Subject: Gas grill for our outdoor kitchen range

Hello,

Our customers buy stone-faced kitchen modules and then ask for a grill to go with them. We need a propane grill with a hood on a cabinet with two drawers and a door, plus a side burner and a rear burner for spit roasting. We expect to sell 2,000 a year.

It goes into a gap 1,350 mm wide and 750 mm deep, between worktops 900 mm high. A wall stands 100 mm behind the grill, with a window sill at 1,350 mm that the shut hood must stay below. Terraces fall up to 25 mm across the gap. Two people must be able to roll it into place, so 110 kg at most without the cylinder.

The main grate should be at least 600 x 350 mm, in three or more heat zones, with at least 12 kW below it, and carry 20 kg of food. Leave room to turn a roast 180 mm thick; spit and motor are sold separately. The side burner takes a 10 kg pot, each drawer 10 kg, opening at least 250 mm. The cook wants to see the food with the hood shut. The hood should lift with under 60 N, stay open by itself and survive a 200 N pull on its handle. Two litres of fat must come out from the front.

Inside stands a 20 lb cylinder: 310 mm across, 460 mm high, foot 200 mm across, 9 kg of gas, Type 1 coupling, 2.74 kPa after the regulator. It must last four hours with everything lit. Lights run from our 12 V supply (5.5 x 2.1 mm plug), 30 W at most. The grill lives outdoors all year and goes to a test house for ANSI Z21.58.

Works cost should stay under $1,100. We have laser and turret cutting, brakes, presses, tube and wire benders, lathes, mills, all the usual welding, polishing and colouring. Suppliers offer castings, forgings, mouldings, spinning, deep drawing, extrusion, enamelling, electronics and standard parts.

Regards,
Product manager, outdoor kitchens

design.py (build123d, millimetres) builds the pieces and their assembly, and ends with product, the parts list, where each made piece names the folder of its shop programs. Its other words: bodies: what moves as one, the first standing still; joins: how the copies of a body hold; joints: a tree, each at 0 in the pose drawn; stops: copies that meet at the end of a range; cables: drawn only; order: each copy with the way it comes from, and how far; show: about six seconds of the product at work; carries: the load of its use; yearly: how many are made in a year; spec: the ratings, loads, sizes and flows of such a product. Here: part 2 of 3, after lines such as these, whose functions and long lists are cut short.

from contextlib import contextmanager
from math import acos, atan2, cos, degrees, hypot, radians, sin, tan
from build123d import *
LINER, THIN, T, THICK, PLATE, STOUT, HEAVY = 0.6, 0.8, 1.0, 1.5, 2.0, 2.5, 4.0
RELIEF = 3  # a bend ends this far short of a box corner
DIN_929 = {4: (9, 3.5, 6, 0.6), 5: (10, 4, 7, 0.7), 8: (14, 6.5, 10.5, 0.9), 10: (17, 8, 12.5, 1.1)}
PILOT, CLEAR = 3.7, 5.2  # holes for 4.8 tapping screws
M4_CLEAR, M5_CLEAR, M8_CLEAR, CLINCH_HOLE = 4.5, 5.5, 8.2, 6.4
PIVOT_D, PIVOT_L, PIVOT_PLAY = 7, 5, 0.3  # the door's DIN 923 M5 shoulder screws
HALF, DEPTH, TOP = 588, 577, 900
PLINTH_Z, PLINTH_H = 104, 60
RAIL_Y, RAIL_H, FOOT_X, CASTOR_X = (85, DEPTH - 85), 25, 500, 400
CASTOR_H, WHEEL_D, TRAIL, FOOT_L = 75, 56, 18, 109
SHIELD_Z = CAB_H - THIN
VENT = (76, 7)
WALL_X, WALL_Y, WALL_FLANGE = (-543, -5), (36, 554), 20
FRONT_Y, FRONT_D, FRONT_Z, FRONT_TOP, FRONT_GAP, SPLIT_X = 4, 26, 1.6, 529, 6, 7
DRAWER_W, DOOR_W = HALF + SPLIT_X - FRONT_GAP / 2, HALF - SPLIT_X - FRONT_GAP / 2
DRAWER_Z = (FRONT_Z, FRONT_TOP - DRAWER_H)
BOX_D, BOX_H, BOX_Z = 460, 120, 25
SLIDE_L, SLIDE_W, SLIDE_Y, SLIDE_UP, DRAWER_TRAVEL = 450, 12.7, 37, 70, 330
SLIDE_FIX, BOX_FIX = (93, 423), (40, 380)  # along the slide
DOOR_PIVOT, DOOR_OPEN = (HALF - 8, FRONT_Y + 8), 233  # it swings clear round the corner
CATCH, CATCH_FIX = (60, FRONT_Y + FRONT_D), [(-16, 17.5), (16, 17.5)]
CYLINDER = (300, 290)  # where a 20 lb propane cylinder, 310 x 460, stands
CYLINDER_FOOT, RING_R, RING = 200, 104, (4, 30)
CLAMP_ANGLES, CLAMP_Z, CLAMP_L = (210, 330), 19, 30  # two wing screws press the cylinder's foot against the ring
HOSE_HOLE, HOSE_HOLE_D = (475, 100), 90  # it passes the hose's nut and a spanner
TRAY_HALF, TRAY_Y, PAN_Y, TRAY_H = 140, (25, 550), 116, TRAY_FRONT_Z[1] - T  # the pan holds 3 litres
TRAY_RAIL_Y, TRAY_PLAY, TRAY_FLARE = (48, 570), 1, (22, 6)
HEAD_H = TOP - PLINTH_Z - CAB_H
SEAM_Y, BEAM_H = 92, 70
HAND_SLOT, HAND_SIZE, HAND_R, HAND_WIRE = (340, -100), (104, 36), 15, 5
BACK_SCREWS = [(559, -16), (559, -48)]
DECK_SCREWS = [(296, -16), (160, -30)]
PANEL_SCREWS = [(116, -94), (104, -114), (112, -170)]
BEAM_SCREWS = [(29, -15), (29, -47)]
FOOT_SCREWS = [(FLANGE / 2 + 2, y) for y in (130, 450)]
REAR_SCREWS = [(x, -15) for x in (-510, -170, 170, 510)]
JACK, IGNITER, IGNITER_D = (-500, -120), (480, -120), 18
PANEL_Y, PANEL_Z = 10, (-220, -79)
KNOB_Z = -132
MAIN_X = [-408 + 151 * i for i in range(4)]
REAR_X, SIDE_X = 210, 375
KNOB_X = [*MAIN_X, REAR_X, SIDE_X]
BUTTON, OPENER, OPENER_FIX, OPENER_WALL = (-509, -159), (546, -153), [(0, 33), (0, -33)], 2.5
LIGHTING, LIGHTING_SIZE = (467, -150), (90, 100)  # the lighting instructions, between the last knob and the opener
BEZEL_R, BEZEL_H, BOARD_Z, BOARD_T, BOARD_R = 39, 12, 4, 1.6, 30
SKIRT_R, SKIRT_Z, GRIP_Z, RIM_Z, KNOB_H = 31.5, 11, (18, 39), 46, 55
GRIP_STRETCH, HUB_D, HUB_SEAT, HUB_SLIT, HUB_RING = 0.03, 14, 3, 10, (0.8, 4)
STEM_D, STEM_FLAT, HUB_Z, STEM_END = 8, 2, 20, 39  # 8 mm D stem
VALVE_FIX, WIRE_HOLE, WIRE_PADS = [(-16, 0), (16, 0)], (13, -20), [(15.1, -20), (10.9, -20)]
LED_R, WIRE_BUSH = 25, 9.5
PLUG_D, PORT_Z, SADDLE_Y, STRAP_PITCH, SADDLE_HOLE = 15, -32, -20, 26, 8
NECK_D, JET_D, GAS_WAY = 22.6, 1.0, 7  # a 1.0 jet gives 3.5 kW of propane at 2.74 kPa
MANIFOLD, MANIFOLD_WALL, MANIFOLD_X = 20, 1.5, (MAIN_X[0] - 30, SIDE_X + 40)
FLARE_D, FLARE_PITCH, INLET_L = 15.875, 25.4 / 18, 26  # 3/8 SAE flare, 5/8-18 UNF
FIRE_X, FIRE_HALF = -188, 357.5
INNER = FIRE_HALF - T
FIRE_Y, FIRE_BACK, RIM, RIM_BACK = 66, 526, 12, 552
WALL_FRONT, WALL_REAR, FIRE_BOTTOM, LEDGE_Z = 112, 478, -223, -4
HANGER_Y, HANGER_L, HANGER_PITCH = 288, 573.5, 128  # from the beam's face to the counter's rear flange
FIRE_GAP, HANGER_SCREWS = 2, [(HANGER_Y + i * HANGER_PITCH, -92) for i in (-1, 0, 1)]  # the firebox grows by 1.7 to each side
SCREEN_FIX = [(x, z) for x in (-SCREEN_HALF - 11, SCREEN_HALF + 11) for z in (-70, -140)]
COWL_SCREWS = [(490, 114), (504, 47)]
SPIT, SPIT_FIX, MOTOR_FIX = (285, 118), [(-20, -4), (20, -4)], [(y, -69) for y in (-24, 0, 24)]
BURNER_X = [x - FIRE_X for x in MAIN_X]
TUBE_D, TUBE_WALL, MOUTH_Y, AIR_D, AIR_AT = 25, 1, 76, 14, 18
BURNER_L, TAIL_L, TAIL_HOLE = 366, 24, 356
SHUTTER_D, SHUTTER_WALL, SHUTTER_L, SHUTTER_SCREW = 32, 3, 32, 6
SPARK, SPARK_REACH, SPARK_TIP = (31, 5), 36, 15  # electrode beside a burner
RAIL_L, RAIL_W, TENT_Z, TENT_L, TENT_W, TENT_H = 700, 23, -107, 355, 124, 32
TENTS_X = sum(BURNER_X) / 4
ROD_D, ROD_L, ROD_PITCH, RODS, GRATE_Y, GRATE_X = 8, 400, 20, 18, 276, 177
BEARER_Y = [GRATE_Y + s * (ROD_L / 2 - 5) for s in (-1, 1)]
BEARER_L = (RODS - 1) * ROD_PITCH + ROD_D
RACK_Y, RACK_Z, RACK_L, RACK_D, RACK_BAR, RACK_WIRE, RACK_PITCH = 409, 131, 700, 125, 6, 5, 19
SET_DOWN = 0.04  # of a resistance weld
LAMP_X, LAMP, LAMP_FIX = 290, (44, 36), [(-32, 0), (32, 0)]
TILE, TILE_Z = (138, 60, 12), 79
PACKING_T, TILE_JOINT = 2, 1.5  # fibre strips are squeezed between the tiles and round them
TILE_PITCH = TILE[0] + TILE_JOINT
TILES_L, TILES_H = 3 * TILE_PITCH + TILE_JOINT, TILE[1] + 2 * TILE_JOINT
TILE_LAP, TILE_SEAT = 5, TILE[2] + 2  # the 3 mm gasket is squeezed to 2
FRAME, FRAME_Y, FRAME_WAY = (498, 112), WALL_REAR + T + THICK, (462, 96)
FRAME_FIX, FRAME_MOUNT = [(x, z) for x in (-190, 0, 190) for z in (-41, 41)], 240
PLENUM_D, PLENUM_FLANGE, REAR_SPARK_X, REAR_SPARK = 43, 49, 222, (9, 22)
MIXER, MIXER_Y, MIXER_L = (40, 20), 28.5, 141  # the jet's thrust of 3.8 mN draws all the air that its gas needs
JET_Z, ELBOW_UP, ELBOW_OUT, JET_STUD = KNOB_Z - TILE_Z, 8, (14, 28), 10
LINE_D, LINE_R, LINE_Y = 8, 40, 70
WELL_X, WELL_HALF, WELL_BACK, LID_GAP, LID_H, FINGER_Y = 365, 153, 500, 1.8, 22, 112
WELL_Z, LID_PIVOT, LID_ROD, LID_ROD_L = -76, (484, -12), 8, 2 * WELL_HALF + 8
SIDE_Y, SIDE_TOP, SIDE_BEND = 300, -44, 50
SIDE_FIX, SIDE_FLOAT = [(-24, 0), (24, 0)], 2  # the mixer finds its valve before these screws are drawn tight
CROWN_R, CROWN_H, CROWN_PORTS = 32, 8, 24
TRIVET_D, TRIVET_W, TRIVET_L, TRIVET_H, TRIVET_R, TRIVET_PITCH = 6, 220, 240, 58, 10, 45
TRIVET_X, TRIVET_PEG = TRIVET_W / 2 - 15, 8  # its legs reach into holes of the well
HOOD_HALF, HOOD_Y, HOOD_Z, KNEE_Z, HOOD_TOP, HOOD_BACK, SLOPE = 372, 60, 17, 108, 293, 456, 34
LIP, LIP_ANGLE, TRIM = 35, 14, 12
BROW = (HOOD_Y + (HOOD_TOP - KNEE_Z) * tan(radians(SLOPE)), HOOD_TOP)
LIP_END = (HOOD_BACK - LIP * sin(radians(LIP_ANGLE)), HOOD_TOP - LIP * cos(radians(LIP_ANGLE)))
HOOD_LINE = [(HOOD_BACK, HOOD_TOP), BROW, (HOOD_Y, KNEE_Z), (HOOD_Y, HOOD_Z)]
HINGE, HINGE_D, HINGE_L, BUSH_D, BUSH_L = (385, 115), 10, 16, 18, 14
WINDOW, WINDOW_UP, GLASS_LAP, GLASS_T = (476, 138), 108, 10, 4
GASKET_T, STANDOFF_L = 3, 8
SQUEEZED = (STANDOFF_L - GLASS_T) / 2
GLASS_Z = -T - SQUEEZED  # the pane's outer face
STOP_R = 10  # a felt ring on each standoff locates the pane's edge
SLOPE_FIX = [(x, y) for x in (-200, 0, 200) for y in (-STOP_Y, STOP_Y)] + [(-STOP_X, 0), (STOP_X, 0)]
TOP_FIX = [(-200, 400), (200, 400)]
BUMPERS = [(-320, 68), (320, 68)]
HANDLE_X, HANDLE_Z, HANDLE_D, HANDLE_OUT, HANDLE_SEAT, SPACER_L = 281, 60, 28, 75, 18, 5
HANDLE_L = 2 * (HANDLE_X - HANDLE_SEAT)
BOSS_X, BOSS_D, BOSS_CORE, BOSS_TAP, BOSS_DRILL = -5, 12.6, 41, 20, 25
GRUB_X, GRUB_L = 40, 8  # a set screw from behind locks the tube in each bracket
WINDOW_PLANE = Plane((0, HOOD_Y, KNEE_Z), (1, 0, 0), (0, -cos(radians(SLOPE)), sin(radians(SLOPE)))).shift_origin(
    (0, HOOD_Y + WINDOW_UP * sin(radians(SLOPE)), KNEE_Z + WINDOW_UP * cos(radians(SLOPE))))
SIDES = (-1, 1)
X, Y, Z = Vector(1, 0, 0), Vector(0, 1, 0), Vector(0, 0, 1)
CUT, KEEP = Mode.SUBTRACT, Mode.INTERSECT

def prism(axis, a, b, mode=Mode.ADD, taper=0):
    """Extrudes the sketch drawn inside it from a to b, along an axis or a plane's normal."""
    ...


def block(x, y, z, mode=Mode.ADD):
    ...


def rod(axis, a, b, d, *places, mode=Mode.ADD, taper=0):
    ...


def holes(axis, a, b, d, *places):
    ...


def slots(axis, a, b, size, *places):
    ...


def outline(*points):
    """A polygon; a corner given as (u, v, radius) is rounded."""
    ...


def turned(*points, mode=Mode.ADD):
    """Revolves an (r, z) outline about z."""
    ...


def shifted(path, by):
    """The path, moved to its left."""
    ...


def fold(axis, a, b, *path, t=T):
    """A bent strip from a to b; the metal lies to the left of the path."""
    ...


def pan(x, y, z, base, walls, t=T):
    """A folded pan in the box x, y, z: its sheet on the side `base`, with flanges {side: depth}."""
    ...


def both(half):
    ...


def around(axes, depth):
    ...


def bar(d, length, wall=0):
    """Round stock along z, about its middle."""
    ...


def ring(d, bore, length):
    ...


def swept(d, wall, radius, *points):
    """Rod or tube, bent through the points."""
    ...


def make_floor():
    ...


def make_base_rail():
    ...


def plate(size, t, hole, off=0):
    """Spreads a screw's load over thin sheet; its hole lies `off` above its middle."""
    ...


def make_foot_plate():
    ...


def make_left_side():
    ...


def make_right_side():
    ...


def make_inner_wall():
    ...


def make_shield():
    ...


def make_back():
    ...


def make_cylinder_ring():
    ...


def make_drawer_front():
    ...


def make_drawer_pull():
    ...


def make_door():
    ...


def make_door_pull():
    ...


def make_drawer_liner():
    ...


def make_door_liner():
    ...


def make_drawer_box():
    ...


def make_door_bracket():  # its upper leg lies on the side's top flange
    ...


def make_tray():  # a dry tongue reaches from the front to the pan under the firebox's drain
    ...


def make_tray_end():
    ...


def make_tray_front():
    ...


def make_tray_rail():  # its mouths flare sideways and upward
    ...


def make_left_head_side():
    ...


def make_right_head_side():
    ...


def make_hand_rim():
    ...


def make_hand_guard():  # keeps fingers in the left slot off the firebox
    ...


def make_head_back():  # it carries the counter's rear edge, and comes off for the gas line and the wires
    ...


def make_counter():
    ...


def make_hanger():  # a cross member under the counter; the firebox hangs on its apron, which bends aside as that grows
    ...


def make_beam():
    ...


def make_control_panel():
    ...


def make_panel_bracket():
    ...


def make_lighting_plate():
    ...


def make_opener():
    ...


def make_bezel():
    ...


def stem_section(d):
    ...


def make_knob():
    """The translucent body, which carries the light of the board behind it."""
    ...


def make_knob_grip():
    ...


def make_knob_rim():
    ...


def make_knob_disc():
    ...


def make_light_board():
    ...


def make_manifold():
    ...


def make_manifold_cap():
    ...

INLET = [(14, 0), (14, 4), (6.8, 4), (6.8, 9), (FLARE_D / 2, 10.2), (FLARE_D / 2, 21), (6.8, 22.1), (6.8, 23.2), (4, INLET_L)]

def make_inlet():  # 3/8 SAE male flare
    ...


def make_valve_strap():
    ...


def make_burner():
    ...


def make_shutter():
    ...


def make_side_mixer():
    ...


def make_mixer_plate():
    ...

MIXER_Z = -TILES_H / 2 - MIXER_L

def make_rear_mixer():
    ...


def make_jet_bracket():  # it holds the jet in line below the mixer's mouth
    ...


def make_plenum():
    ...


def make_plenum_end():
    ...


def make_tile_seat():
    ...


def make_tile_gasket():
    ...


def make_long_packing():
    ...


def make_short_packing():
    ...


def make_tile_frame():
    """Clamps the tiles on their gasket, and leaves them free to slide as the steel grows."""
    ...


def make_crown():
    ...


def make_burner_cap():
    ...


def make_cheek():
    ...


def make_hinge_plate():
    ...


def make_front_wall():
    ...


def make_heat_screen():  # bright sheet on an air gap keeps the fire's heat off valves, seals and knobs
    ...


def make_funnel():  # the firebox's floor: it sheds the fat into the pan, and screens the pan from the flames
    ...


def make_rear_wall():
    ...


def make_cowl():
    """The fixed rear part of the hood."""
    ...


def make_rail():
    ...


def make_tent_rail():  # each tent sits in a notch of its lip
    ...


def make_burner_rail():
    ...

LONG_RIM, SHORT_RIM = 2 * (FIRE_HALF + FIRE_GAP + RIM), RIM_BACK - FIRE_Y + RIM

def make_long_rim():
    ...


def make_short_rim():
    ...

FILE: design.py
def make_motor_bracket():
    """Takes the spit motor; its origin is where the spit meets the cheek."""
    x, foot, half = -42, -59, 39
    with BuildPart() as p:
        fold("y", *both(half - RELIEF), (x, 0), (x, foot), (-THICK, foot), (-THICK, -80), t=THICK)
        fold("x", x + 4, -6, (-half, foot + 13), (-half, foot), (half, foot), (half, foot + 13), t=THICK)
        with prism("x", x, x + THICK):
            outline((-half, foot + 15), (half, foot + 15), (half, 34, 3), (-half, 34, 3))
        holes("x", x, x + THICK, 29)
        holes("x", -THICK, 0, M5_CLEAR, *MOTOR_FIX)
    return p.part


def make_spit_bearing():  # for the 12 mm groove of a spit's collar
    with BuildPart() as p:
        with prism("x", *both(PLATE / 2)):
            with Locations((0, -5)):
                RectangleRounded(60, 34, 4)
            with Locations((0, 10)):
                SlotCenterToCenter(20, 12.5, rotation=90, mode=CUT)
        holes("x", *both(PLATE), CLINCH_HOLE, *SPIT_FIX)
    return p.part


def make_rack_ledge():
    with BuildPart() as p:
        pan((-20, 0), both(RACK_D / 2 + 3), (-T, 15), "-z", {"+x": 16, **around("y", 10)})
    return p.part


def make_tent():
    with BuildPart() as p:
        fold("y", *both(TENT_L / 2), (-TENT_W / 2, 0), (-48, 0), (0, TENT_H), (48, 0), (TENT_W / 2, 0), t=THIN)
    return p.part


def make_grate_rod():
    return bar(ROD_D, ROD_L)


def make_grate_bearer():
    return bar(ROD_D, BEARER_L)


def make_rack_wire():
    return bar(RACK_WIRE, RACK_L)


def make_rack_bar():
    return bar(RACK_BAR, RACK_D)


def make_well():
    x, front, back, brim = WELL_HALF + T, SEAM_Y + 12, WELL_BACK + 7, -2 * T
    burner = (SIDE_X - WELL_X, SIDE_Y)
    with BuildPart() as p:
        fold("y", front + RELIEF, back - RELIEF, (-x - 14, brim), (-x, brim), (-x, WELL_Z), (x, WELL_Z), (x, brim), (x + 14, brim))
        fold("x", *both(x - RELIEF), (front - 16, -LID_H - T), (front, -LID_H - T), (front, WELL_Z), (back, WELL_Z), (back, brim), (back + 14, brim))
        holes("z", WELL_Z, WELL_Z + T, TUBE_D + 2 * SIDE_FLOAT, burner)
        holes("z", WELL_Z, WELL_Z + T, CLEAR + SIDE_FLOAT, *[(burner[0] + u, SIDE_Y + v) for u, v in SIDE_FIX])
        holes("z", WELL_Z, WELL_Z + T, M8_CLEAR, (burner[0] + SIDE_SPARK, SIDE_Y))
        slots("x", *both(x), VENT, *[(SIDE_Y + 100 * i, WELL_Z + z) for i in (-1, 0, 1) for z in (16, 30)])  # air comes in above what boils over
        holes("z", WELL_Z, WELL_Z + T, TRIVET_D + 1, *[(burner[0] + u, SIDE_Y + v) for u in both(TRIVET_X) for v in both(TRIVET_L / 2)])
        holes("x", *both(x), LID_ROD + 0.2, LID_PIVOT)
    return p.part


SIDE_SPARK = CROWN_R + 4 + SPARK_TIP


def make_lid():
    with BuildPart() as p:
        pan(both(WELL_HALF - LID_GAP), (SEAM_Y + LID_GAP, WELL_BACK - LID_GAP), (-LID_H, 0), "+z", {**around("x", LID_H), "-y": LID_H})
        holes("z", -T, 0, 22, (0, FINGER_Y))
        holes("x", *both(WELL_HALF), LID_ROD + PIVOT_PLAY, LID_PIVOT)
    return p.part


def make_lid_rod():
    return bar(LID_ROD, LID_ROD_L)


TRIVET = [(0, -TRIVET_L / 2, -TRIVET_PEG), (0, -TRIVET_L / 2, TRIVET_H), (0, TRIVET_L / 2, TRIVET_H), (0, TRIVET_L / 2, -TRIVET_PEG)]


def make_trivet_leg():
    return swept(TRIVET_D, 0, TRIVET_R, *TRIVET)


def make_trivet_rod():
    return bar(TRIVET_D, TRIVET_W)


# ---------------------------------------------------------------- hood

def make_hood():
    with BuildPart() as p:
        fold("x", *both(HOOD_HALF), LIP_END, *HOOD_LINE, (HOOD_Y + 16, HOOD_Z))
        with prism(WINDOW_PLANE, -T, 0, CUT):
            RectangleRounded(*WINDOW, 5)
        holes("y", HOOD_Y, HOOD_Y + T, 6.6, *[(s * (HANDLE_X - BOSS_X), HANDLE_Z) for s in SIDES])
        holes("z", HOOD_Z, HOOD_Z + T, 5, *BUMPERS)
    return p.part


def make_hood_end():
    top, brow, knee, foot = shifted(HOOD_LINE, T)
    heel = HINGE[1] - 21
    with BuildPart() as p:
        with prism("x", *both(T / 2)):
            outline(top, brow, knee, foot, (214, HOOD_Z), (SPIT[0] - 26, SPIT[1] + 28, 20), (SPIT[0] + 15, SPIT[1] + 28, 30), (330, heel, 15),
                    (HOOD_BACK - (HOOD_TOP - heel) * tan(radians(LIP_ANGLE)), heel, 20))
        holes("x", *both(T), HINGE_D + 1, HINGE)
    return p.part


def make_right_trim():
    """The bright angle over the joint of the hood and its end."""
    with BuildPart() as p:
        with prism("x", T, 2 * T):
            outline(*shifted(HOOD_LINE, T), *reversed(shifted(HOOD_LINE, TRIM)))
        for a, b in zip(HOOD_LINE[1:], HOOD_LINE):
            start, way = Vector(0, *a), Vector(0, *b) - Vector(0, *a)
            fold(Plane(start, X, way), T, way.length - T, (2 * T - TRIM, -T), (2 * T, -T), (2 * T, 4))
    return p.part


def make_left_trim():
    return mirror(make_right_trim(), Plane.YZ)


def make_hood_liner():  # it also clamps the pane
    depth = T + STANDOFF_L
    foot = (HOOD_Y + 8 * tan(radians(SLOPE)), KNEE_Z + 8)
    line = shifted([(HOOD_BACK - 20, HOOD_TOP), BROW, foot], depth)
    with BuildPart() as p:
        fold("x", *both(HOOD_HALF - 16), *line, t=LINER)
        with prism(WINDOW_PLANE, -depth - LINER, -depth, CUT):
            RectangleRounded(*WINDOW, 5)
        holes(WINDOW_PLANE, -depth - LINER, -depth, M5_CLEAR, *SLOPE_FIX)  # wide, for the liner grows more than the hood
        holes("z", HOOD_TOP - depth - LINER, HOOD_TOP, M5_CLEAR, *TOP_FIX)
    return p.part


def make_window_gasket():
    with BuildPart() as p:
        with prism("z", *both(GASKET_T / 2)):
            RectangleRounded(*(size + 2 * GLASS_LAP for size in WINDOW), 5)
            RectangleRounded(*(size + 2 for size in WINDOW), 5, mode=CUT)
    return p.part


def make_glass_washer():
    return ring(22, 10, GASKET_T)


def make_glass_stop():
    return ring(2 * STOP_R, 8, STANDOFF_L)


BUSH_BORE = HINGE_D + 0.2


def make_hood_bush():
    return ring(BUSH_D, BUSH_BORE, BUSH_L)


def make_handle():
    return bar(HANDLE_D, HANDLE_L, 1)


def make_handle_plate():
    return plate((56, 80), STOUT, 6.6)


def make_handle_spacer():
    with BuildPart() as p:
        turned((3.4, 0), (20.5, 0), (20.3, SPACER_L), (3.3, SPACER_L))
    return p.part


BRACKET_END, BRACKET_SPLAY, BRACKET_WALL = 49, 27, 2.5
GRUB_Y = HANDLE_D / 2 + GRUB_L - HANDLE_OUT


def bracket_face(y):
    """x of the bracket's splayed outer face."""
    return -30 - y * tan(radians(BRACKET_SPLAY))


def bracket_casting():
    """Its foot lies on y = 0; the tube leaves toward +x."""
    r, out = HANDLE_D / 2 + 3, -HANDLE_OUT
    with BuildPart() as p:
        for z in both(22):
            with prism("z", 0, z, taper=1.5):
                outline((bracket_face(5), 5), (bracket_face(-100), -100), (30, -100), (30, 5))
        with prism("x", -40, 40, KEEP):
            outline((0, 21), (out - r, r - 0.9, r - 0.1), (out - r, 0.9 - r, r - 0.1), (0, -21))
        flanks = p.faces().filter_by(lambda face: face.normal_at().X < -0.8)
        fillet(flanks.edges().filter_by(lambda edge: edge.center().Y < -1 and abs(edge.center().Z) > 0.01), 2)
        rod("x", 25, BRACKET_END, 2 * r + 0.6, (out, 0))
        rod("y", out, GRUB_Y, 10, (GRUB_X, 0))
        add(bracket_pocket(), mode=CUT)
        add(bracket_socket(), mode=CUT)
    return p.part


def make_handle_bracket():
    with BuildPart() as p:
        add(bracket_casting())
        holes("y", 0, -BOSS_TAP, 6, (BOSS_X, 0))
        holes("y", 0, -BOSS_DRILL, 5, (BOSS_X, 0))
        holes("y", -HANDLE_OUT, GRUB_Y, 4, (GRUB_X, 0))
    return p.part

def bracket_pocket():
    """The hollow of the arm, round a ribbed boss that is cored for its M6 tapping drill."""
    wall = BRACKET_WALL
    deep = HANDLE_D / 2 + wall - HANDLE_OUT
    with BuildPart() as p:
        for y, half, right in ((0, 21 - wall, 30 - wall), (deep, 17.8 - wall, 28 - wall)):
            with BuildSketch(Plane.XZ.offset(-y)):
                left = bracket_face(y) + wall + 0.8
                outline((left, -half, 2), (right, -half, 2), (right, half, 2), (left, half, 2))
        loft()
        rod("y", 0, deep, BOSS_D, (BOSS_X, 0), mode=CUT, taper=-1)
        with prism("y", 0, deep, CUT, taper=-1), Locations((BOSS_X, 0)):
            Rectangle(1.8, 44)
        rod("y", 0, -BOSS_CORE, 4.4, (BOSS_X, 0), taper=0.8)
    return p.part


def bracket_socket():
    """The tube slips in up to a rib."""
    with BuildPart() as p:
        rod("x", BRACKET_END, 0, HANDLE_D + 1, (-HANDLE_OUT, 0), taper=0.75)
        with prism("x", HANDLE_SEAT - 1, 0, CUT, taper=-1), Locations((-HANDLE_OUT, 0)):
            Rectangle(1.6, HANDLE_D + 2)
        with prism("z", -20, 20, CUT):
            outline((-40, -50), (-40, -100), (bracket_face(-100) + BRACKET_WALL, -100), (bracket_face(-50) + BRACKET_WALL, -50))
    return p.part


# ---------------------------------------------------------------- bought parts

def pan_screw(d, length, head, height, point=0.5):
    with BuildPart() as p:
        turned((0, -length), (max(d / 2 - point, 0.5), -length), (d / 2, point - length), (d / 2, 0), (head / 2, 0), (head / 2, height, height * 0.55), (0, height))
        with prism("z", height / 2, height, CUT):
            Rectangle(d, d / 5)
            Rectangle(d / 5, d)
    return p.part


def cap_screw(d, length, head, key):
    with BuildPart() as p:
        rod("z", -length, 0, d)
        rod("z", 0, d, head)
        with prism("z", d / 2, d, CUT):
            RegularPolygon(key / 2, 6, major_radius=False)
    return p.part


DIN_923 = {5: (PIVOT_D, 7, 11, 2.7), 8: (HINGE_D, 11, 16, 3.8)}  # shoulder, length of thread, head and its height

def shoulder_screw(thread, length):
    d, threaded, head, height = DIN_923[thread]
    with BuildPart() as p:
        rod("z", -length - threaded, -length, thread)
        rod("z", -length, 0, d)
        rod("z", 0, height, head)
        block(both(head), both(thread / 8), (height / 2, height), CUT)
    return p.part


def nut(d, flats, height):
    with BuildPart() as p:
        with prism("z", 0, height):
            RegularPolygon(flats / 2, 6, major_radius=False)
            Circle(d / 2, mode=CUT)
    return p.part


def make_clinch_nut():
    with BuildPart() as p:
        rod("z", 0, 2, 8.7)
        rod("z", -0.9, 0, CLINCH_HOLE)
        holes("z", -1, 2, 5)
    return p.part


def make_weld_nut(d):
    flats, height, hole, collar = DIN_929[d]
    with BuildPart() as p:
        add(nut(d, flats, height))
        rod("z", -collar, 0, hole - 0.2)
        holes("z", -collar, 0, d)
    return p.part


def make_wing_screw():
    with BuildPart() as p:
        rod("z", -CLAMP_L, 0, 6)
        turned((0, 0), (6.5, 0), (5.5, 8), (0, 8))
        with prism("y", *both(1.2)):
            outline((-5, 1), (5, 1), (16.5, 8, 4), (13, 17, 4), (3, 7), (-3, 7), (-13, 17, 4), (-16.5, 8, 4))
    return p.part


def make_set_screw():
    with BuildPart() as p:
        turned((0, -GRUB_L), (1.5, -GRUB_L), (2, 0.5 - GRUB_L), (2, 0), (0, 0))
        with prism("z", -3, 0, CUT):
            RegularPolygon(1, 6, major_radius=False)
    return p.part


def make_standoff():
    with BuildPart() as p:
        turned((2, 0), (8, 0), (8, 1), (4, 1), (4, STANDOFF_L), (2, STANDOFF_L))
    return p.part


def make_foot():  # a spanner reaches its hexagon under the plinth
    with BuildPart() as p:
        turned((0, 0), (22, 0), (22, 5), (9, 12), (5, 12), (5, FOOT_L), (0, FOOT_L))
        with prism("z", 12, 19):
            RegularPolygon(8, 6, major_radius=False)
    return p.part


AXLE = (TRAIL, WHEEL_D / 2 - CASTOR_H)


def make_castor_fork():
    with BuildPart() as p:
        rod("z", 0, 15, 10)
        rod("z", -16, 0, 40)
        for s in SIDES:
            with prism("x", s * 12, s * 14):
                outline((-14, -16), (14, -16), (TRAIL + 12, AXLE[1] - 8, 6), (TRAIL - 8, AXLE[1] - 8, 6))
        rod("x", -14, 14, 8, AXLE)
    return p.part


def make_castor_wheel():
    with BuildPart() as p:
        turned((4.05, -11.8), (WHEEL_D / 2, -11.8, 4), (WHEEL_D / 2, 11.8, 4), (4.05, 11.8))
    return p.part


def make_slide():
    """The fixed channel of a 35 mm ball slide."""
    with BuildPart() as p:
        block((0, 11), (0, SLIDE_L), both(17.5))
        block((1.2, 10), (0, SLIDE_L - 2), both(16.3), CUT)
        block((10, 11), (0, SLIDE_L - 2), both(13), CUT)
        for s in SIDES:
            block((1.2, 5.5), (SLIDE_L - 20 - DRAWER_TRAVEL, SLIDE_L - 10 - DRAWER_TRAVEL), (s * 7, s * 15))
        holes("x", 0, 2, M4_CLEAR, *[(y, 0) for y in SLIDE_FIX])
    return p.part


def make_slide_runner():
    with BuildPart() as p:
        block((6, 9.9), (0, SLIDE_L - 2), both(16.2))
        block((9.9, SLIDE_W), (0, SLIDE_L - 2), both(12))
        for s in SIDES:
            block((2, 6), (SLIDE_L - 10, SLIDE_L - 2), (s * 7, s * 15))
        holes("x", 0, SLIDE_W, 12, *[(y, 0) for y in SLIDE_FIX])
        holes("x", 0, SLIDE_W, 4, *[(y, 0) for y in BOX_FIX])
    return p.part


def make_catch():
    with BuildPart() as p:
        block(both(23), (0, 12), (0, 14))
        block(both(23), (12, 25), (0, 2))
        holes("z", 0, 2, CLEAR, *CATCH_FIX)
    return p.part


ACME_D, ACME_PITCH = 33.3, 4.23  # Type 1 coupling, 1-5/16 Acme


def make_regulator():
    with BuildPart() as p:
        rod("y", 0, -28, 50)
        holes("y", 0, -18, ACME_D)
        rod("y", -28, -80, 16)
        rod("z", -25, 12, 66, (0, -108))
        rod("x", 0, 55, 15, (-108, 0))
    return p.part


def make_hose_end():
    with BuildPart() as p:
        with prism("z", 11, 31):
            RegularPolygon(9.5, 6, major_radius=False)
        rod("z", 31, 55, 15)
        turned((0, 11), (FLARE_D / 2, 11), (FLARE_D / 2, INLET[-2][1]), *INLET[-2:], (3, INLET_L), (3, 55), (0, 55), mode=CUT)
    return p.part


def grommet(bore, hole, t, lip):
    r = hole / 2
    with BuildPart() as p:
        turned((bore / 2, -t - 2.4), (r - 0.8, -t - 2.4), (r + 0.7, -t), (r, -t), (r, 0), (r + lip, 0), (r + lip, lip), (bore / 2, lip))
    return p.part


def make_bumper():
    with BuildPart() as p:
        turned((0, RIM - HOOD_Z), (7, RIM - HOOD_Z, 1), (7, 0), (2.5, 0), (2.5, T), (3.2, T), (1.5, 5), (0, 5))
    return p.part


PLUG_Z, PIEZO = (-46, -10), (0, 19, -44)
SWITCH_TABS = [(x, *PIEZO[1:]) for x in both(4)]


def valve(jet):
    """Plug valve, saddled on a 20 mm square manifold: with a jet and a piezo igniter, or with a compression nut and an ignition switch."""
    with BuildPart() as p:
        block(both(22), both(8), (-T - 4, -T))
        block(both(11), both(11), (-56, -T - 4))
        block(both(8), (11, 26), (-38, -8))
        rod("z", PIEZO[2], -38, 3, *[pin[:2] for pin in ([PIEZO] if jet else SWITCH_TABS)])
        block(both(8), (SADDLE_Y, -10), (PORT_Z - 20, PORT_Z + 20))
        if jet:  # the cone leads the burner's mouth onto the neck
            turned((0, -56), (6, -56), (6, -62), (NECK_D / 2, -62), (NECK_D / 2, -70), (3.5, -77), (3.5, -80), (0, -80))
            holes("z", -72, PLUG_Z[0], GAS_WAY)
            holes("z", -78, -72, 4)
            holes("z", -80, -78, JET_D)
        else:
            with prism("z", -74, -56):
                RegularPolygon(7, 6, major_radius=False)
            holes("z", -74, PLUG_Z[0], GAS_WAY)
            holes("z", -74, PANEL_Y - LINE_Y, LINE_D)
        holes("z", *PLUG_Z, PLUG_D + 0.06)
        holes("z", PLUG_Z[1], 0, STEM_D + 0.06)
        holes("z", -T - 4, 0, 4, *VALVE_FIX)
        holes("y", SADDLE_Y, SADDLE_Y + 1.2, 11.8, (0, PORT_Z))
        rod("y", SADDLE_Y - 3, SADDLE_Y + 1.2, SADDLE_HOLE - 0.2, (0, PORT_Z))  # the spigot centres the seal on the manifold's hole
        holes("y", SADDLE_Y - 3, 0, SADDLE_HOLE - 2, (0, PORT_Z))
        holes("y", SADDLE_Y, SADDLE_Y + 10, 4, *[(0, PORT_Z + s * STRAP_PITCH / 2) for s in SIDES])
    return p.part


def make_valve_stem():
    """Off as drawn; a quarter turn opens the full bore, half a turn the small one."""
    with BuildPart() as p:
        rod("z", PLUG_Z[0] + 0.05, PLUG_Z[1] - 0.05, PLUG_D)
        rod("z", PLUG_Z[1] - 1, HUB_Z - 2, STEM_D)
        with prism("z", HUB_Z - 2, STEM_END):
            stem_section(STEM_D)
        holes("z", PLUG_Z[0], PORT_Z + 5, GAS_WAY)
        holes("x", -PLUG_D, 0, GAS_WAY - 0.5, (0, PORT_Z))
        holes("y", 0, PLUG_D, 0.6, (0, PORT_Z))
        with prism("z", PORT_Z - 0.5, PORT_Z + 0.5, CUT):  # a tapering groove feeds the flame from the one to the other
            outline((-5.5, 2), (-3.5, 7), (-9, 7), (-9, 2))
    return p.part


def make_hub_ring():
    (wall, length), bore = HUB_RING, HUB_D - 1.2
    return ring(bore + 2 * wall, bore, length)


def make_o_ring():
    with BuildPart() as p:
        Torus(4.75, 0.75)
    return p.part


def electrode(reach, tip=SPARK_TIP, drop=0):
    with BuildPart() as p:
        turned((0, -16), (1.5, -16), (1.5, -8), (4, -8), (4, 0), (6, 0), (6, 2), (3.5, 2), (3.5, reach * 0.6), (1, reach * 0.6), (1, reach + 1), (0, reach + 1))
        rod("x", -tip, 0, 1.8, (0, reach))
        if drop:
            rod("z", reach - drop, reach + 1, 2, (1.2 - tip, 0))
    return p.part


ELBOW_TOP = ELBOW_UP + 10


def make_jet_holder():
    """Bulkhead elbow with a compression nut; its origin lies where its two bores meet."""
    with BuildPart() as p:
        block((-7, ELBOW_OUT[0]), both(7), (-7, ELBOW_UP))
        with prism("x", *ELBOW_OUT):
            RegularPolygon(7, 6, major_radius=False)
        rod("z", ELBOW_UP, ELBOW_TOP, JET_STUD)
        holes("x", *ELBOW_OUT, LINE_D)
        holes("x", 0, ELBOW_OUT[0], 4)
        holes("z", -3, ELBOW_TOP, 5)
        holes("z", ELBOW_TOP - 8, ELBOW_TOP, 6)
    return p.part


def make_rear_jet():
    with BuildPart() as p:
        rod("z", -6, 0, 6)
        with prism("z", 0, 6):
            RegularPolygon(4, 6, major_radius=False)
        holes("z", -6, 4, 3.5)
        holes("z", 4, 6, JET_D)
    return p.part


def make_gas_line():
    back = FRAME_Y + MIXER_Y - LINE_Y
    return swept(LINE_D, 0.5, LINE_R, (0, 0, 0), (0, back, 0), (FIRE_X + ELBOW_OUT[0] - REAR_X, back, 0))


IGNITER_PINS = [(x, 0, -51) for x in (-12, -4, 4, 12)]  # spark, earth, and two for the switch
CELL, CELL_TOP, CELL_SPRING = (14.3, 50.3), 12, 5  # IEC R6, on a contact spring that is squeezed from 9 to 5
CELL_Z = CELL_TOP - CELL[1]


def make_igniter():
    with BuildPart() as p:
        block(both(20), both(16), (-45, -THIN))
        rod("z", -THIN, 10, IGNITER_D)
        holes("z", CELL_Z - CELL_SPRING, 10, CELL[0] + 0.4)
        rod("z", IGNITER_PINS[0][2], -45, 3, *[pin[:2] for pin in IGNITER_PINS])
    return p.part


def make_cell():
    with BuildPart() as p:
        rod("z", 0, CELL[1] - 1.2, CELL[0])
        rod("z", 0, CELL[1], 5.1)
    return p.part


def make_battery_cap():
    with BuildPart() as p:
        turned((IGNITER_D / 2, 0), (13, 0), (12, 14, 2), (0, 14), (0, CELL_TOP), (IGNITER_D / 2, CELL_TOP))
    return p.part


def make_tile():
    with BuildPart() as p:
        with prism("z", -TILE[2], 0):
            Rectangle(*TILE[:2])
            with GridLocations(8, 8, 17, 7):
                Circle(1, mode=CUT)
    return p.part


LAMP_PINS = [(-5, 0, -32), (5, 0, -32)]


def make_lamp():
    with BuildPart() as p:
        with prism("z", 0, 1.5):
            RectangleRounded(78, 48, 5)
        block(both(LAMP[0] / 2), both(LAMP[1] / 2), (-26, 0))
        block(both(18), both(14), (-24, 1.5), CUT)
        rod("z", LAMP_PINS[0][2], -26, 2, *[pin[:2] for pin in LAMP_PINS])
        holes("z", 0, 1.5, CLEAR, *LAMP_FIX)
    return p.part


def make_lamp_lens():
    with BuildPart() as p:
        with prism("z", 1.5, 6, taper=15):
            RectangleRounded(*LAMP, 5)
    return p.part


BUTTON_PINS = [(-4, 0, -32), (4, 0, -32)]


def make_button():
    with BuildPart() as p:
        turned((0, -26), (8, -26), (8, 0), (9.5, 0), (9.5, 1), (8, 2), (6.05, 2), (6.05, -6), (0, -6))
        rod("z", BUTTON_PINS[0][2], -26, 2, *[pin[:2] for pin in BUTTON_PINS])
    return p.part


def make_button_cap():
    with BuildPart() as p:
        turned((0, -4), (6, -4), (6, 2.5, 1), (0, 2.5))
    return p.part


def make_jack():  # 5.5 x 2.1 socket for the 12 V supply
    with BuildPart() as p:
        turned((0, -13), (3.25, -13), (3.25, -8), (4, -8), (4, 0), (5, 0), (5, 2), (2.8, 2), (2.8, -7), (0, -7))
    return p.part


DIAL_Z, DIAL_R = 13, 25


def make_thermometer():
    with BuildPart() as p:
        turned((0, -60), (2, -60), (2, -16), (5, -16), (5, 0), (30, 0), (30, 3), (37, 6), (37, 12, 2), (29, 18, 1), (DIAL_R + 1, 18),
               (DIAL_R, DIAL_Z), (0, DIAL_Z))
    return p.part


def make_dial():
    with BuildPart() as p:
        rod("z", 0, 1, 2 * DIAL_R)
        with prism("z", 0.7, 1, CUT), PolarLocations(DIAL_R - 4, 20, -45, 285):
            Rectangle(4, 0.6)
        holes("z", 0, 1, 2.1)
    return p.part


def make_pointer():
    with BuildPart() as p:
        rod("z", 0, 2, 2)
        with prism("z", 1.3, 2):
            outline((-1.5, 5), (-0.3, -19), (0.3, -19), (1.5, 5))
            Circle(2.5)
    return p.part


def make_glass():
    with BuildPart() as p:
        with prism("z", -GLASS_T, 0):
            RectangleRounded(*(size + 2 * GLASS_LAP for size in WINDOW), 5)
            Circle(6.5, mode=CUT)
    return p.part


# ---------------------------------------------------------------- assembly

def at(point, z_dir, x_dir=None):
    return Plane(origin=point, x_dir=x_dir, z_dir=z_dir).location


def on_sides(x, places):
    """Screws that go in from the left, then from the right."""
    return [at((s * x, *place), X * s) for s in SIDES for place in places]


CAB, HEAD = Pos(0, 0, PLINTH_Z), Pos(0, 0, TOP)
FIRE, WELL, TRAY = Pos(FIRE_X, 0, TOP), Pos(WELL_X, 0, TOP), Pos(0, 0, PLINTH_Z + SHIELD_Z)
TURN, FLIP = {-1: Rot(0, 0, 180), 1: Rot(0, 0, 0)}, Rot(180, 0, 0)
PANE = FIRE * WINDOW_PLANE.location
GAUGE = PANE * Pos(0, 0, GLASS_Z + SQUEEZED)
RAILS = [CAB * Pos(0, y, -T) for y in RAIL_Y]
FEET = [rail * at((s * FOOT_X, 0, -RAIL_H), -Z, X) for rail in RAILS for s in SIDES]
CASTORS = [rail * Pos(s * CASTOR_X, 0, -RAIL_H) for rail in RAILS for s in SIDES]
SLIDES = [CAB * Pos(x, SLIDE_Y, z + SLIDE_UP) * Rot(0, 180 * i, 0) for z in DRAWER_Z for i, x in enumerate(WALL_X)]
DOOR = CAB * Pos(HALF - DOOR_W, FRONT_Y, FRONT_Z)
KNOBS = [HEAD * at((x, PANEL_Y, KNOB_Z), -Y, X) for x in KNOB_X]
JET_KNOBS, REAR_KNOB = KNOBS[:4] + KNOBS[5:], KNOBS[4]
SADDLES = [knob * at((0, SADDLE_Y, PORT_Z), -Y, Z) for knob in KNOBS]
PIPE = HEAD * Pos(0, PANEL_Y - PORT_Z, KNOB_Z + SADDLE_Y - MANIFOLD / 2)
INLET_AT = PIPE * at((MANIFOLD_X[1], 0, 0), X)
MOUTHS = [HEAD * at((x, MOUTH_Y, KNOB_Z), Y, -X) for x in (*MAIN_X, SIDE_X)]
SHUTTERS = [mouth * TURN[-1] for mouth in MOUTHS]  # their screws point down
REAR = FIRE * Pos(0, FRAME_Y, TILE_Z)
ELBOW = REAR * Pos(0, MIXER_Y, JET_Z)
SPARKS = [FIRE * at((x + SPARK[0], WALL_FRONT + T, KNOB_Z + SPARK[1]), Y, X) for x in BURNER_X] + [
    HEAD * Pos(SIDE_X + SIDE_SPARK, SIDE_Y, WELL_Z + T), REAR * at((REAR_SPARK_X, -THICK, 0), -Y, X)]
LAMPS = [FIRE * at((s * LAMP_X, WALL_REAR, TILE_Z), -Y, X) for s in SIDES]
SWITCH = HEAD * at((BUTTON[0], PANEL_Y, BUTTON[1]), -Y, X)
SOCKET = HEAD * at((JACK[0], DEPTH, JACK[1]), Y, X)
IGNITER_AT = HEAD * at((IGNITER[0], DEPTH, IGNITER[1]), Y, X)
CLAMPS = [CAB * Pos(*CYLINDER, CLAMP_Z) * Rot(0, 0, angle) * at((CYLINDER_FOOT / 2 + CLAMP_L, 0, 0), X, Y) for angle in CLAMP_ANGLES]
OPENER_AT = HEAD * at((OPENER[0], PANEL_Y, OPENER[1]), -Y, X)
TRIVET_AT = HEAD * Pos(SIDE_X, SIDE_Y, WELL_Z + T)
REGULATOR = CAB * Pos(80, 260, 25)  # it lies in the bay until a cylinder is coupled
STANDOFFS = [PANE * at((*place, SET_DOWN - T), -Z) for place in SLOPE_FIX] + [FIRE * at((*place, HOOD_TOP - T + SET_DOWN), -Z) for place in TOP_FIX]
HANDLE_FEET = [FIRE * at((s * (HANDLE_X - BOSS_X), HOOD_Y, HANDLE_Z), -Y, X) for s in SIDES]
BRACKETS = [FIRE * Pos(s * HANDLE_X, HOOD_Y - SPACER_L, HANDLE_Z) * Rot(0, 90 + 90 * s, 0) for s in SIDES]
HINGES = [FIRE * at((s * INNER, *HINGE), X * -s, Y * -s) for s in SIDES]

if __name__ == "__main__":
    tapper = pan_screw(4.8, 9.5, 9.1, 3.98, 3.8)
    m4 = {length: pan_screw(4, length, 8, 3.1) for length in (6, 12, 30)}
    m5, m5_clinch, m8_nut = pan_screw(5, 6, 9.5, 3.7), make_clinch_nut(), nut(8, 13, 4)
    weld_nut = {d: make_weld_nut(d) for d in DIN_929}
    stem = make_valve_stem()

    def many(piece, places):
        return [place * piece for place in places]

    assembly = Compound(children=[
        CAB * make_floor(),  # Floor-1
        *many(make_base_rail(), RAILS),  # Base rail
        *many(weld_nut[10], [castor * Pos(0, 0, THICK) for castor in CASTORS] + [foot * Pos(0, 0, HEAVY) for foot in FEET]),  # Weld nut
        *many(make_foot(), [Pos(s * FOOT_X, y, 0) for y in RAIL_Y for s in SIDES]),  # Foot
        *many(make_foot_plate(), FEET),  # Foot plate
        *many(make_castor_fork(), CASTORS),  # Castor

        *many(make_castor_wheel(), [c * at((0, *AXLE), X) for c in CASTORS]),  # Castor wheel
        CAB * Pos(-HALF, 0, 0) * make_left_side(),  # Left side-1
        CAB * Pos(HALF, 0, 0) * make_right_side(),  # Right side-1
        *many(make_inner_wall(), [CAB * Pos(x, sum(WALL_Y) / 2, 0) * TURN[-s] for x, s in zip(WALL_X, SIDES)]),  # Inner wall
        TRAY * make_shield(),  # Shield-1
        CAB * Pos(0, DEPTH, 0) * make_back(),  # Back-1
        CAB * Pos(*CYLINDER, 0) * make_cylinder_ring(),  # Cylinder ring-1
        *many(make_wing_screw(), CLAMPS),  # Cylinder screw
        REGULATOR * make_regulator(),  # Regulator-1
        TRAY * Pos(*HOSE_HOLE, 0) * grommet(HOSE_HOLE_D - 6, HOSE_HOLE_D, LINER, 2.5),  # Grommet-1
        *many(make_slide(), SLIDES),  # Slide
        *many(make_slide_runner(), SLIDES),  # Slide runner
        *many(m4[6], [s * at((1.2, y, 0), X) for s in SLIDES for y in SLIDE_FIX]),  # Slide screw
        *many(weld_nut[4], [s * at((-THIN, y, 0), -X) for s in SLIDES for y in SLIDE_FIX]),  # Slide nut
        *many(make_drawer_front(), [CAB * Pos(-HALF, FRONT_Y, z) for z in DRAWER_Z]),  # Drawer front
        *many(make_drawer_pull(), [CAB * Pos(-HALF, FRONT_Y, z) for z in DRAWER_Z]),  # Drawer pull
        *many(make_drawer_liner(), [CAB * Pos(-HALF, FRONT_Y, z) for z in DRAWER_Z]),  # Drawer liner
        *many(make_drawer_box(), [CAB * Pos(sum(WALL_X) / 2, FRONT_Y + FRONT_D, z + BOX_Z) for z in DRAWER_Z]),  # Drawer box

        *many(m4[6], [s * at((SLIDE_W + THIN, y, 0), X) for s in SLIDES for y in BOX_FIX]),  # Drawer screw
        DOOR * make_door(),  # Door-1
        DOOR * make_door_pull(),  # Door pull-1
        DOOR * make_door_liner(),  # Door liner-1
        *many(m5_clinch, [CAB * Pos(*DOOR_PIVOT, FRONT_Z + T), CAB * at((*DOOR_PIVOT, FRONT_TOP - T), -Z)]),  # Door nut
        *many(shoulder_screw(5, PIVOT_L), [CAB * at((*DOOR_PIVOT, FRONT_Z - PIVOT_L), -Z), CAB * Pos(*DOOR_PIVOT, FRONT_TOP + PIVOT_L)]),  # Door pivot
        CAB * Pos(*DOOR_PIVOT, 0) * ring(14, 7.4, FRONT_Z),  # Door washer-1
        CAB * Pos(*DOOR_PIVOT, FRONT_TOP + 1) * make_door_bracket(),  # Door bracket-1
        CAB * Pos(*CATCH, 0) * make_catch(),  # Catch-1
        *many(tapper, [CAB * Pos(*CATCH, 2) * Pos(place) for place in CATCH_FIX]),  # Catch screw
        TRAY * make_tray(),  # Tray-1
        *many(make_tray_end(), [TRAY * Pos(s * TRAY_HALF, sum(TRAY_Y) / 2, 0) * TURN[s] for s in SIDES]),  # Tray end
        TRAY * make_tray_front(),  # Tray front-1
        *many(make_tray_rail(), [TRAY * Pos(s * TRAY_HALF, sum(TRAY_RAIL_Y) / 2, 0) * TURN[s] for s in SIDES]),  # Tray rail

        HEAD * Pos(-HALF, 0, 0) * make_left_head_side(),  # Left head side-1
        HEAD * Pos(HALF, 0, 0) * make_right_head_side(),  # Right head side-1
        *many(make_hand_rim(), [HEAD * Pos(x, *HAND_SLOT) for x in both(HALF - T - HAND_WIRE / 2 + SET_DOWN)]),  # Hand rim
        HEAD * Pos(T - HALF, *HAND_SLOT) * make_hand_guard(),  # Hand guard-1
        *many(m5, [HEAD * Pos(s * (HALF - x), y, T - HEAD_H) for s in SIDES for x, y in FOOT_SCREWS]),  # Head screw
        *many(weld_nut[5], [TRAY * at((s * (HALF - x), y, 0), -Z) for s in SIDES for x, y in FOOT_SCREWS]),  # Head nut
        HEAD * make_head_back(),  # Head back-1
        *many(m5, [HEAD * place for place in on_sides(HALF, BACK_SCREWS)]),  # Back screw
        *many(weld_nut[5], [HEAD * place * FLIP for place in on_sides(HALF - T - THIN, BACK_SCREWS)]),  # Back nut
        *many(tapper, [HEAD * at((x, DEPTH, z), Y) for x, z in REAR_SCREWS]),  # Rear screw
        HEAD * make_counter(),  # Counter-1
        *many(tapper, [HEAD * place for place in on_sides(HALF, DECK_SCREWS)]),  # Counter screw
        *many(make_hanger(), [FIRE * Pos(s * FIRE_HALF, HANGER_Y, 0) * TURN[s] for s in SIDES]),  # Hanger
        *many(tapper, [FIRE * place * FLIP for place in on_sides(INNER, HANGER_SCREWS)]),  # Hanger screw
        HEAD * make_beam(),  # Beam-1
        *many(tapper, [HEAD * place for place in on_sides(HALF, BEAM_SCREWS)]),  # Beam screw
        HEAD * make_control_panel(),  # Control panel-1
        *many(make_panel_bracket(), [HEAD * Pos(s * (HALF - T - THICK / 2), 0, 0) for s in SIDES]),  # Panel bracket
        *many(tapper, [HEAD * place for place in on_sides(HALF, PANEL_SCREWS)]),  # Panel screw
        OPENER_AT * make_opener(),  # Opener-1
        *many(tapper, [OPENER_AT * Pos(*place, 3) for place in OPENER_FIX]),  # Opener screw
        HEAD * at((LIGHTING[0], PANEL_Y, LIGHTING[1]), -Y, X) * make_lighting_plate(),  # Lighting plate-1
        SWITCH * make_button(),  # Button-1
        SWITCH * make_button_cap(),  # Button cap-1
        SWITCH * at((0, 0, -T), -Z) * nut(16, 24, 8),  # Button nut-1
        SOCKET * make_jack(),  # Socket-1
        SOCKET * at((0, 0, -THIN), -Z) * m8_nut,  # Socket nut-1
        IGNITER_AT * make_igniter(),  # Igniter-1
        IGNITER_AT * Pos(0, 0, CELL_Z - CELL_SPRING) * ring(9, 7.8, CELL_SPRING),  # Cell spring-1
        IGNITER_AT * Pos(0, 0, CELL_Z) * make_cell(),  # Cell-1
        IGNITER_AT * make_battery_cap(),  # Battery cap-1

        PIPE * make_manifold(),  # Manifold-1
        PIPE * at((MANIFOLD_X[0], 0, 0), -X, Y) * make_manifold_cap(),  # Manifold cap-1
        INLET_AT * make_inlet(),  # Inlet-1
        INLET_AT * make_hose_end(),  # Hose end-1
        *many(valve(jet=True), JET_KNOBS),  # Valve
        *many(stem, JET_KNOBS),  # Valve stem
        REAR_KNOB * valve(jet=False),  # Rear valve-1
        REAR_KNOB * stem,  # Rear valve stem-1
        *many(make_o_ring(), [s * Pos(0, 0, -0.6) for s in SADDLES]),  # Saddle seal
        *many(make_valve_strap(), [s * Pos(0, 0, MANIFOLD) for s in SADDLES]),  # Valve strap
        *many(m4[30], [s * Pos(x, 0, MANIFOLD + HEAVY) for s in SADDLES for x in both(STRAP_PITCH / 2)]),  # Strap screw
        *many(grommet(6.4, WIRE_BUSH, T, 1.5), [k * Pos(WIRE_HOLE) for k in KNOBS]),  # Wire grommet
        *many(make_bezel(), KNOBS),  # Bezel
        *many(make_light_board(), [k * Pos(0, 0, BOARD_Z) for k in KNOBS]),  # Light board
        *many(m4[12], [k * Pos(*place, BOARD_Z + BOARD_T) for k in KNOBS for place in VALVE_FIX]),  # Valve screw
        *many(make_knob(), KNOBS),  # Knob
        *many(make_hub_ring(), [k * Pos(0, 0, HUB_Z + 0.5) for k in KNOBS]),  # Hub ring
        *many(make_knob_grip(), KNOBS),  # Knob grip
        *many(make_knob_rim(), KNOBS),  # Knob rim
        *many(make_knob_disc(), [k * Pos(0, 0, KNOB_H - THIN) for k in KNOBS]),  # Knob disc

        *many(make_cheek(), [FIRE * Pos(s * (FIRE_HALF - T / 2), 0, 0) for s in SIDES]),  # Cheek
        *many(make_hinge_plate(), HINGES),  # Hinge plate
        *many(weld_nut[8], [place * Pos(0, 0, PLATE) for place in HINGES]),  # Hinge nut
        FIRE * make_front_wall(),  # Front wall-1
        FIRE * make_heat_screen(),  # Heat screen-1
        *many(tapper, [FIRE * at((x, WALL_FRONT - LINER, z), -Y) for x, z in SCREEN_FIX]),  # Screen screw
        FIRE * make_rear_wall(),  # Rear wall-1
        FIRE * make_funnel(),  # Funnel-1
        *many(make_tent_rail(), [FIRE * Pos(TENTS_X, WALL_FRONT + T, TENT_Z), FIRE * Pos(TENTS_X, WALL_REAR, TENT_Z) * TURN[-1]]),  # Tent rail
        FIRE * Pos(0, WALL_REAR, LEDGE_Z) * TURN[-1] * make_rail(),  # Rail-1
        FIRE * Pos(0, WALL_REAR, KNOB_Z - TUBE_WALL) * make_burner_rail(),  # Burner rail-1
        *many(make_long_rim(), [FIRE * Pos(0, FIRE_Y - RIM, 0), FIRE * Pos(0, RIM_BACK, 0) * TURN[-1]]),  # Long rim
        *many(make_short_rim(), [FIRE * Pos(s * LONG_RIM / 2, RIM_BACK - SHORT_RIM / 2, 0) * Rot(0, 0, s * 90) for s in SIDES]),  # Short rim
        FIRE * make_cowl(),  # Cowl-1
        *many(tapper, [FIRE * place for place in on_sides(FIRE_HALF, COWL_SCREWS)]),  # Cowl screw
        FIRE * Pos(-FIRE_HALF, *SPIT) * make_motor_bracket(),  # Motor bracket-1
        *many(m5, [FIRE * Pos(0, *SPIT) * at((-FIRE_HALF - THICK, *place), -X) for place in MOTOR_FIX]),  # Bracket screw
        *many(m5_clinch, [FIRE * Pos(0, *SPIT) * at((-INNER, *place), X) for place in MOTOR_FIX]),  # Bracket nut
        *many(make_spit_bearing(), [FIRE * Pos(s * (INNER - PLATE / 2), *SPIT) for s in SIDES]),  # Spit bearing
        *many(m5, [FIRE * Pos(0, *SPIT) * place for place in on_sides(FIRE_HALF, SPIT_FIX)]),  # Bearing screw
        *many(m5_clinch, [FIRE * Pos(0, *SPIT) * place * FLIP for place in on_sides(INNER - PLATE, SPIT_FIX)]),  # Bearing nut
        *many(make_burner(), MOUTHS[:4]),  # Burner
        *many(tapper, [m * at((0, TUBE_WALL, TAIL_HOLE), Y) for m in MOUTHS[:4]]),  # Burner screw
        MOUTHS[4] * make_side_mixer(),  # Side mixer-1
        HEAD * Pos(SIDE_X, SIDE_Y, WELL_Z) * make_mixer_plate(),  # Mixer plate-1
        *many(tapper, [TRIVET_AT * Pos(place) for place in SIDE_FIX]),  # Mixer screw
        *many(make_shutter(), SHUTTERS),  # Shutter
        *many(cap_screw(3, 6, 5.5, 2.5), [m * at((0, TUBE_D / 2 + 6, SHUTTER_SCREW), Y) for m in SHUTTERS]),  # Shutter screw
        REAR * make_plenum(),  # Plenum-1
        *many(make_plenum_end(), [REAR * Pos(x, 0, 0) for x in both((TILES_L + T) / 2)]),  # Plenum end
        REAR * at((0, TILE_SEAT + T / 2, 0), -Y, X) * make_tile_seat(),  # Tile seat-1
        REAR * at((0, (TILE[2] + TILE_SEAT) / 2, 0), -Y, X) * make_tile_gasket(),  # Tile gasket-1
        *many(make_tile(), [REAR * at((i * TILE_PITCH, 0, 0), -Y, X) for i in (-1, 0, 1)]),  # Tile
        *many(make_long_packing(), [REAR * Pos(0, TILE[2] / 2, z) for z in both((TILES_H - TILE_JOINT) / 2)]),  # Long packing
        *many(make_short_packing(), [REAR * at(((i - 1.5) * TILE_PITCH, TILE[2] / 2, 0), X, Z) for i in range(4)]),  # Short packing
        REAR * make_tile_frame(),  # Tile frame-1
        *many(tapper, [REAR * at((x, -THICK, z), -Y) for x, z in FRAME_FIX]),  # Frame screw
        *many(tapper, [REAR * at((x, -THICK - T, 0), -Y) for x in both(FRAME_MOUNT)]),  # Mount screw
        REAR * Pos(0, MIXER_Y, MIXER_Z) * make_rear_mixer(),  # Rear mixer-1
        ELBOW * Pos(0, 0, ELBOW_UP) * make_jet_bracket(),  # Jet bracket-1
        ELBOW * make_jet_holder(),  # Jet holder-1
        ELBOW * Pos(0, 0, ELBOW_UP + THICK) * nut(JET_STUD, 16, 5),  # Holder nut-1
        ELBOW * Pos(0, 0, ELBOW_TOP) * make_rear_jet(),  # Rear jet-1
        HEAD * Pos(REAR_X, LINE_Y, KNOB_Z) * make_gas_line(),  # Gas line-1
        *many(electrode(SPARK_REACH), SPARKS[:5]),  # Electrode
        SPARKS[5] * electrode(*REAR_SPARK, drop=5),  # Rear electrode-1
        *many(m8_nut, [s * at((0, 0, -t), -Z) for s, t in zip(SPARKS, 5 * [T] + [THICK])]),  # Electrode nut
        *many(make_lamp(), LAMPS),  # Lamp
        *many(make_lamp_lens(), LAMPS),  # Lamp lens
        *many(tapper, [lamp * Pos(*place, 1.5) for lamp in LAMPS for place in LAMP_FIX]),  # Lamp screw
        *many(make_tent(), [FIRE * Pos(x, (WALL_FRONT + T + WALL_REAR) / 2, TENT_Z) for x in BURNER_X]),  # Tent
        *many(make_grate_bearer(), [FIRE * at((s * GRATE_X, y, LEDGE_Z + ROD_D / 2), X) for s in SIDES for y in BEARER_Y]),  # Grate bearer
        *many(make_grate_rod(), [FIRE * at((s * GRATE_X + (i - (RODS - 1) / 2) * ROD_PITCH, GRATE_Y, LEDGE_Z + 1.5 * ROD_D), Y)
                                 for s in SIDES for i in range(RODS)]),  # Grate rod

        *many(make_rack_ledge(), [FIRE * Pos(s * INNER, RACK_Y, RACK_Z) * TURN[s] for s in SIDES]),  # Rack ledge
        *many(make_rack_bar(), [FIRE * at((i * (RACK_L / 2 - 4), RACK_Y, RACK_Z + RACK_BAR / 2), Y) for i in (-1, 0, 1)]),  # Rack bar
        *many(make_rack_wire(), [FIRE * at((0, RACK_Y + i * RACK_PITCH, RACK_Z + RACK_BAR + RACK_WIRE / 2 - SET_DOWN), X) for i in range(-3, 4)]),  # Rack wire

        WELL * make_well(),  # Well-1
        HEAD * Pos(SIDE_X, SIDE_Y, SIDE_TOP) * make_crown(),  # Crown-1
        HEAD * Pos(SIDE_X, SIDE_Y, SIDE_TOP + CROWN_H) * make_burner_cap(),  # Burner cap-1
        *many(make_trivet_leg(), [TRIVET_AT * Pos(x, 0, 0) for x in both(TRIVET_X)]),  # Trivet leg
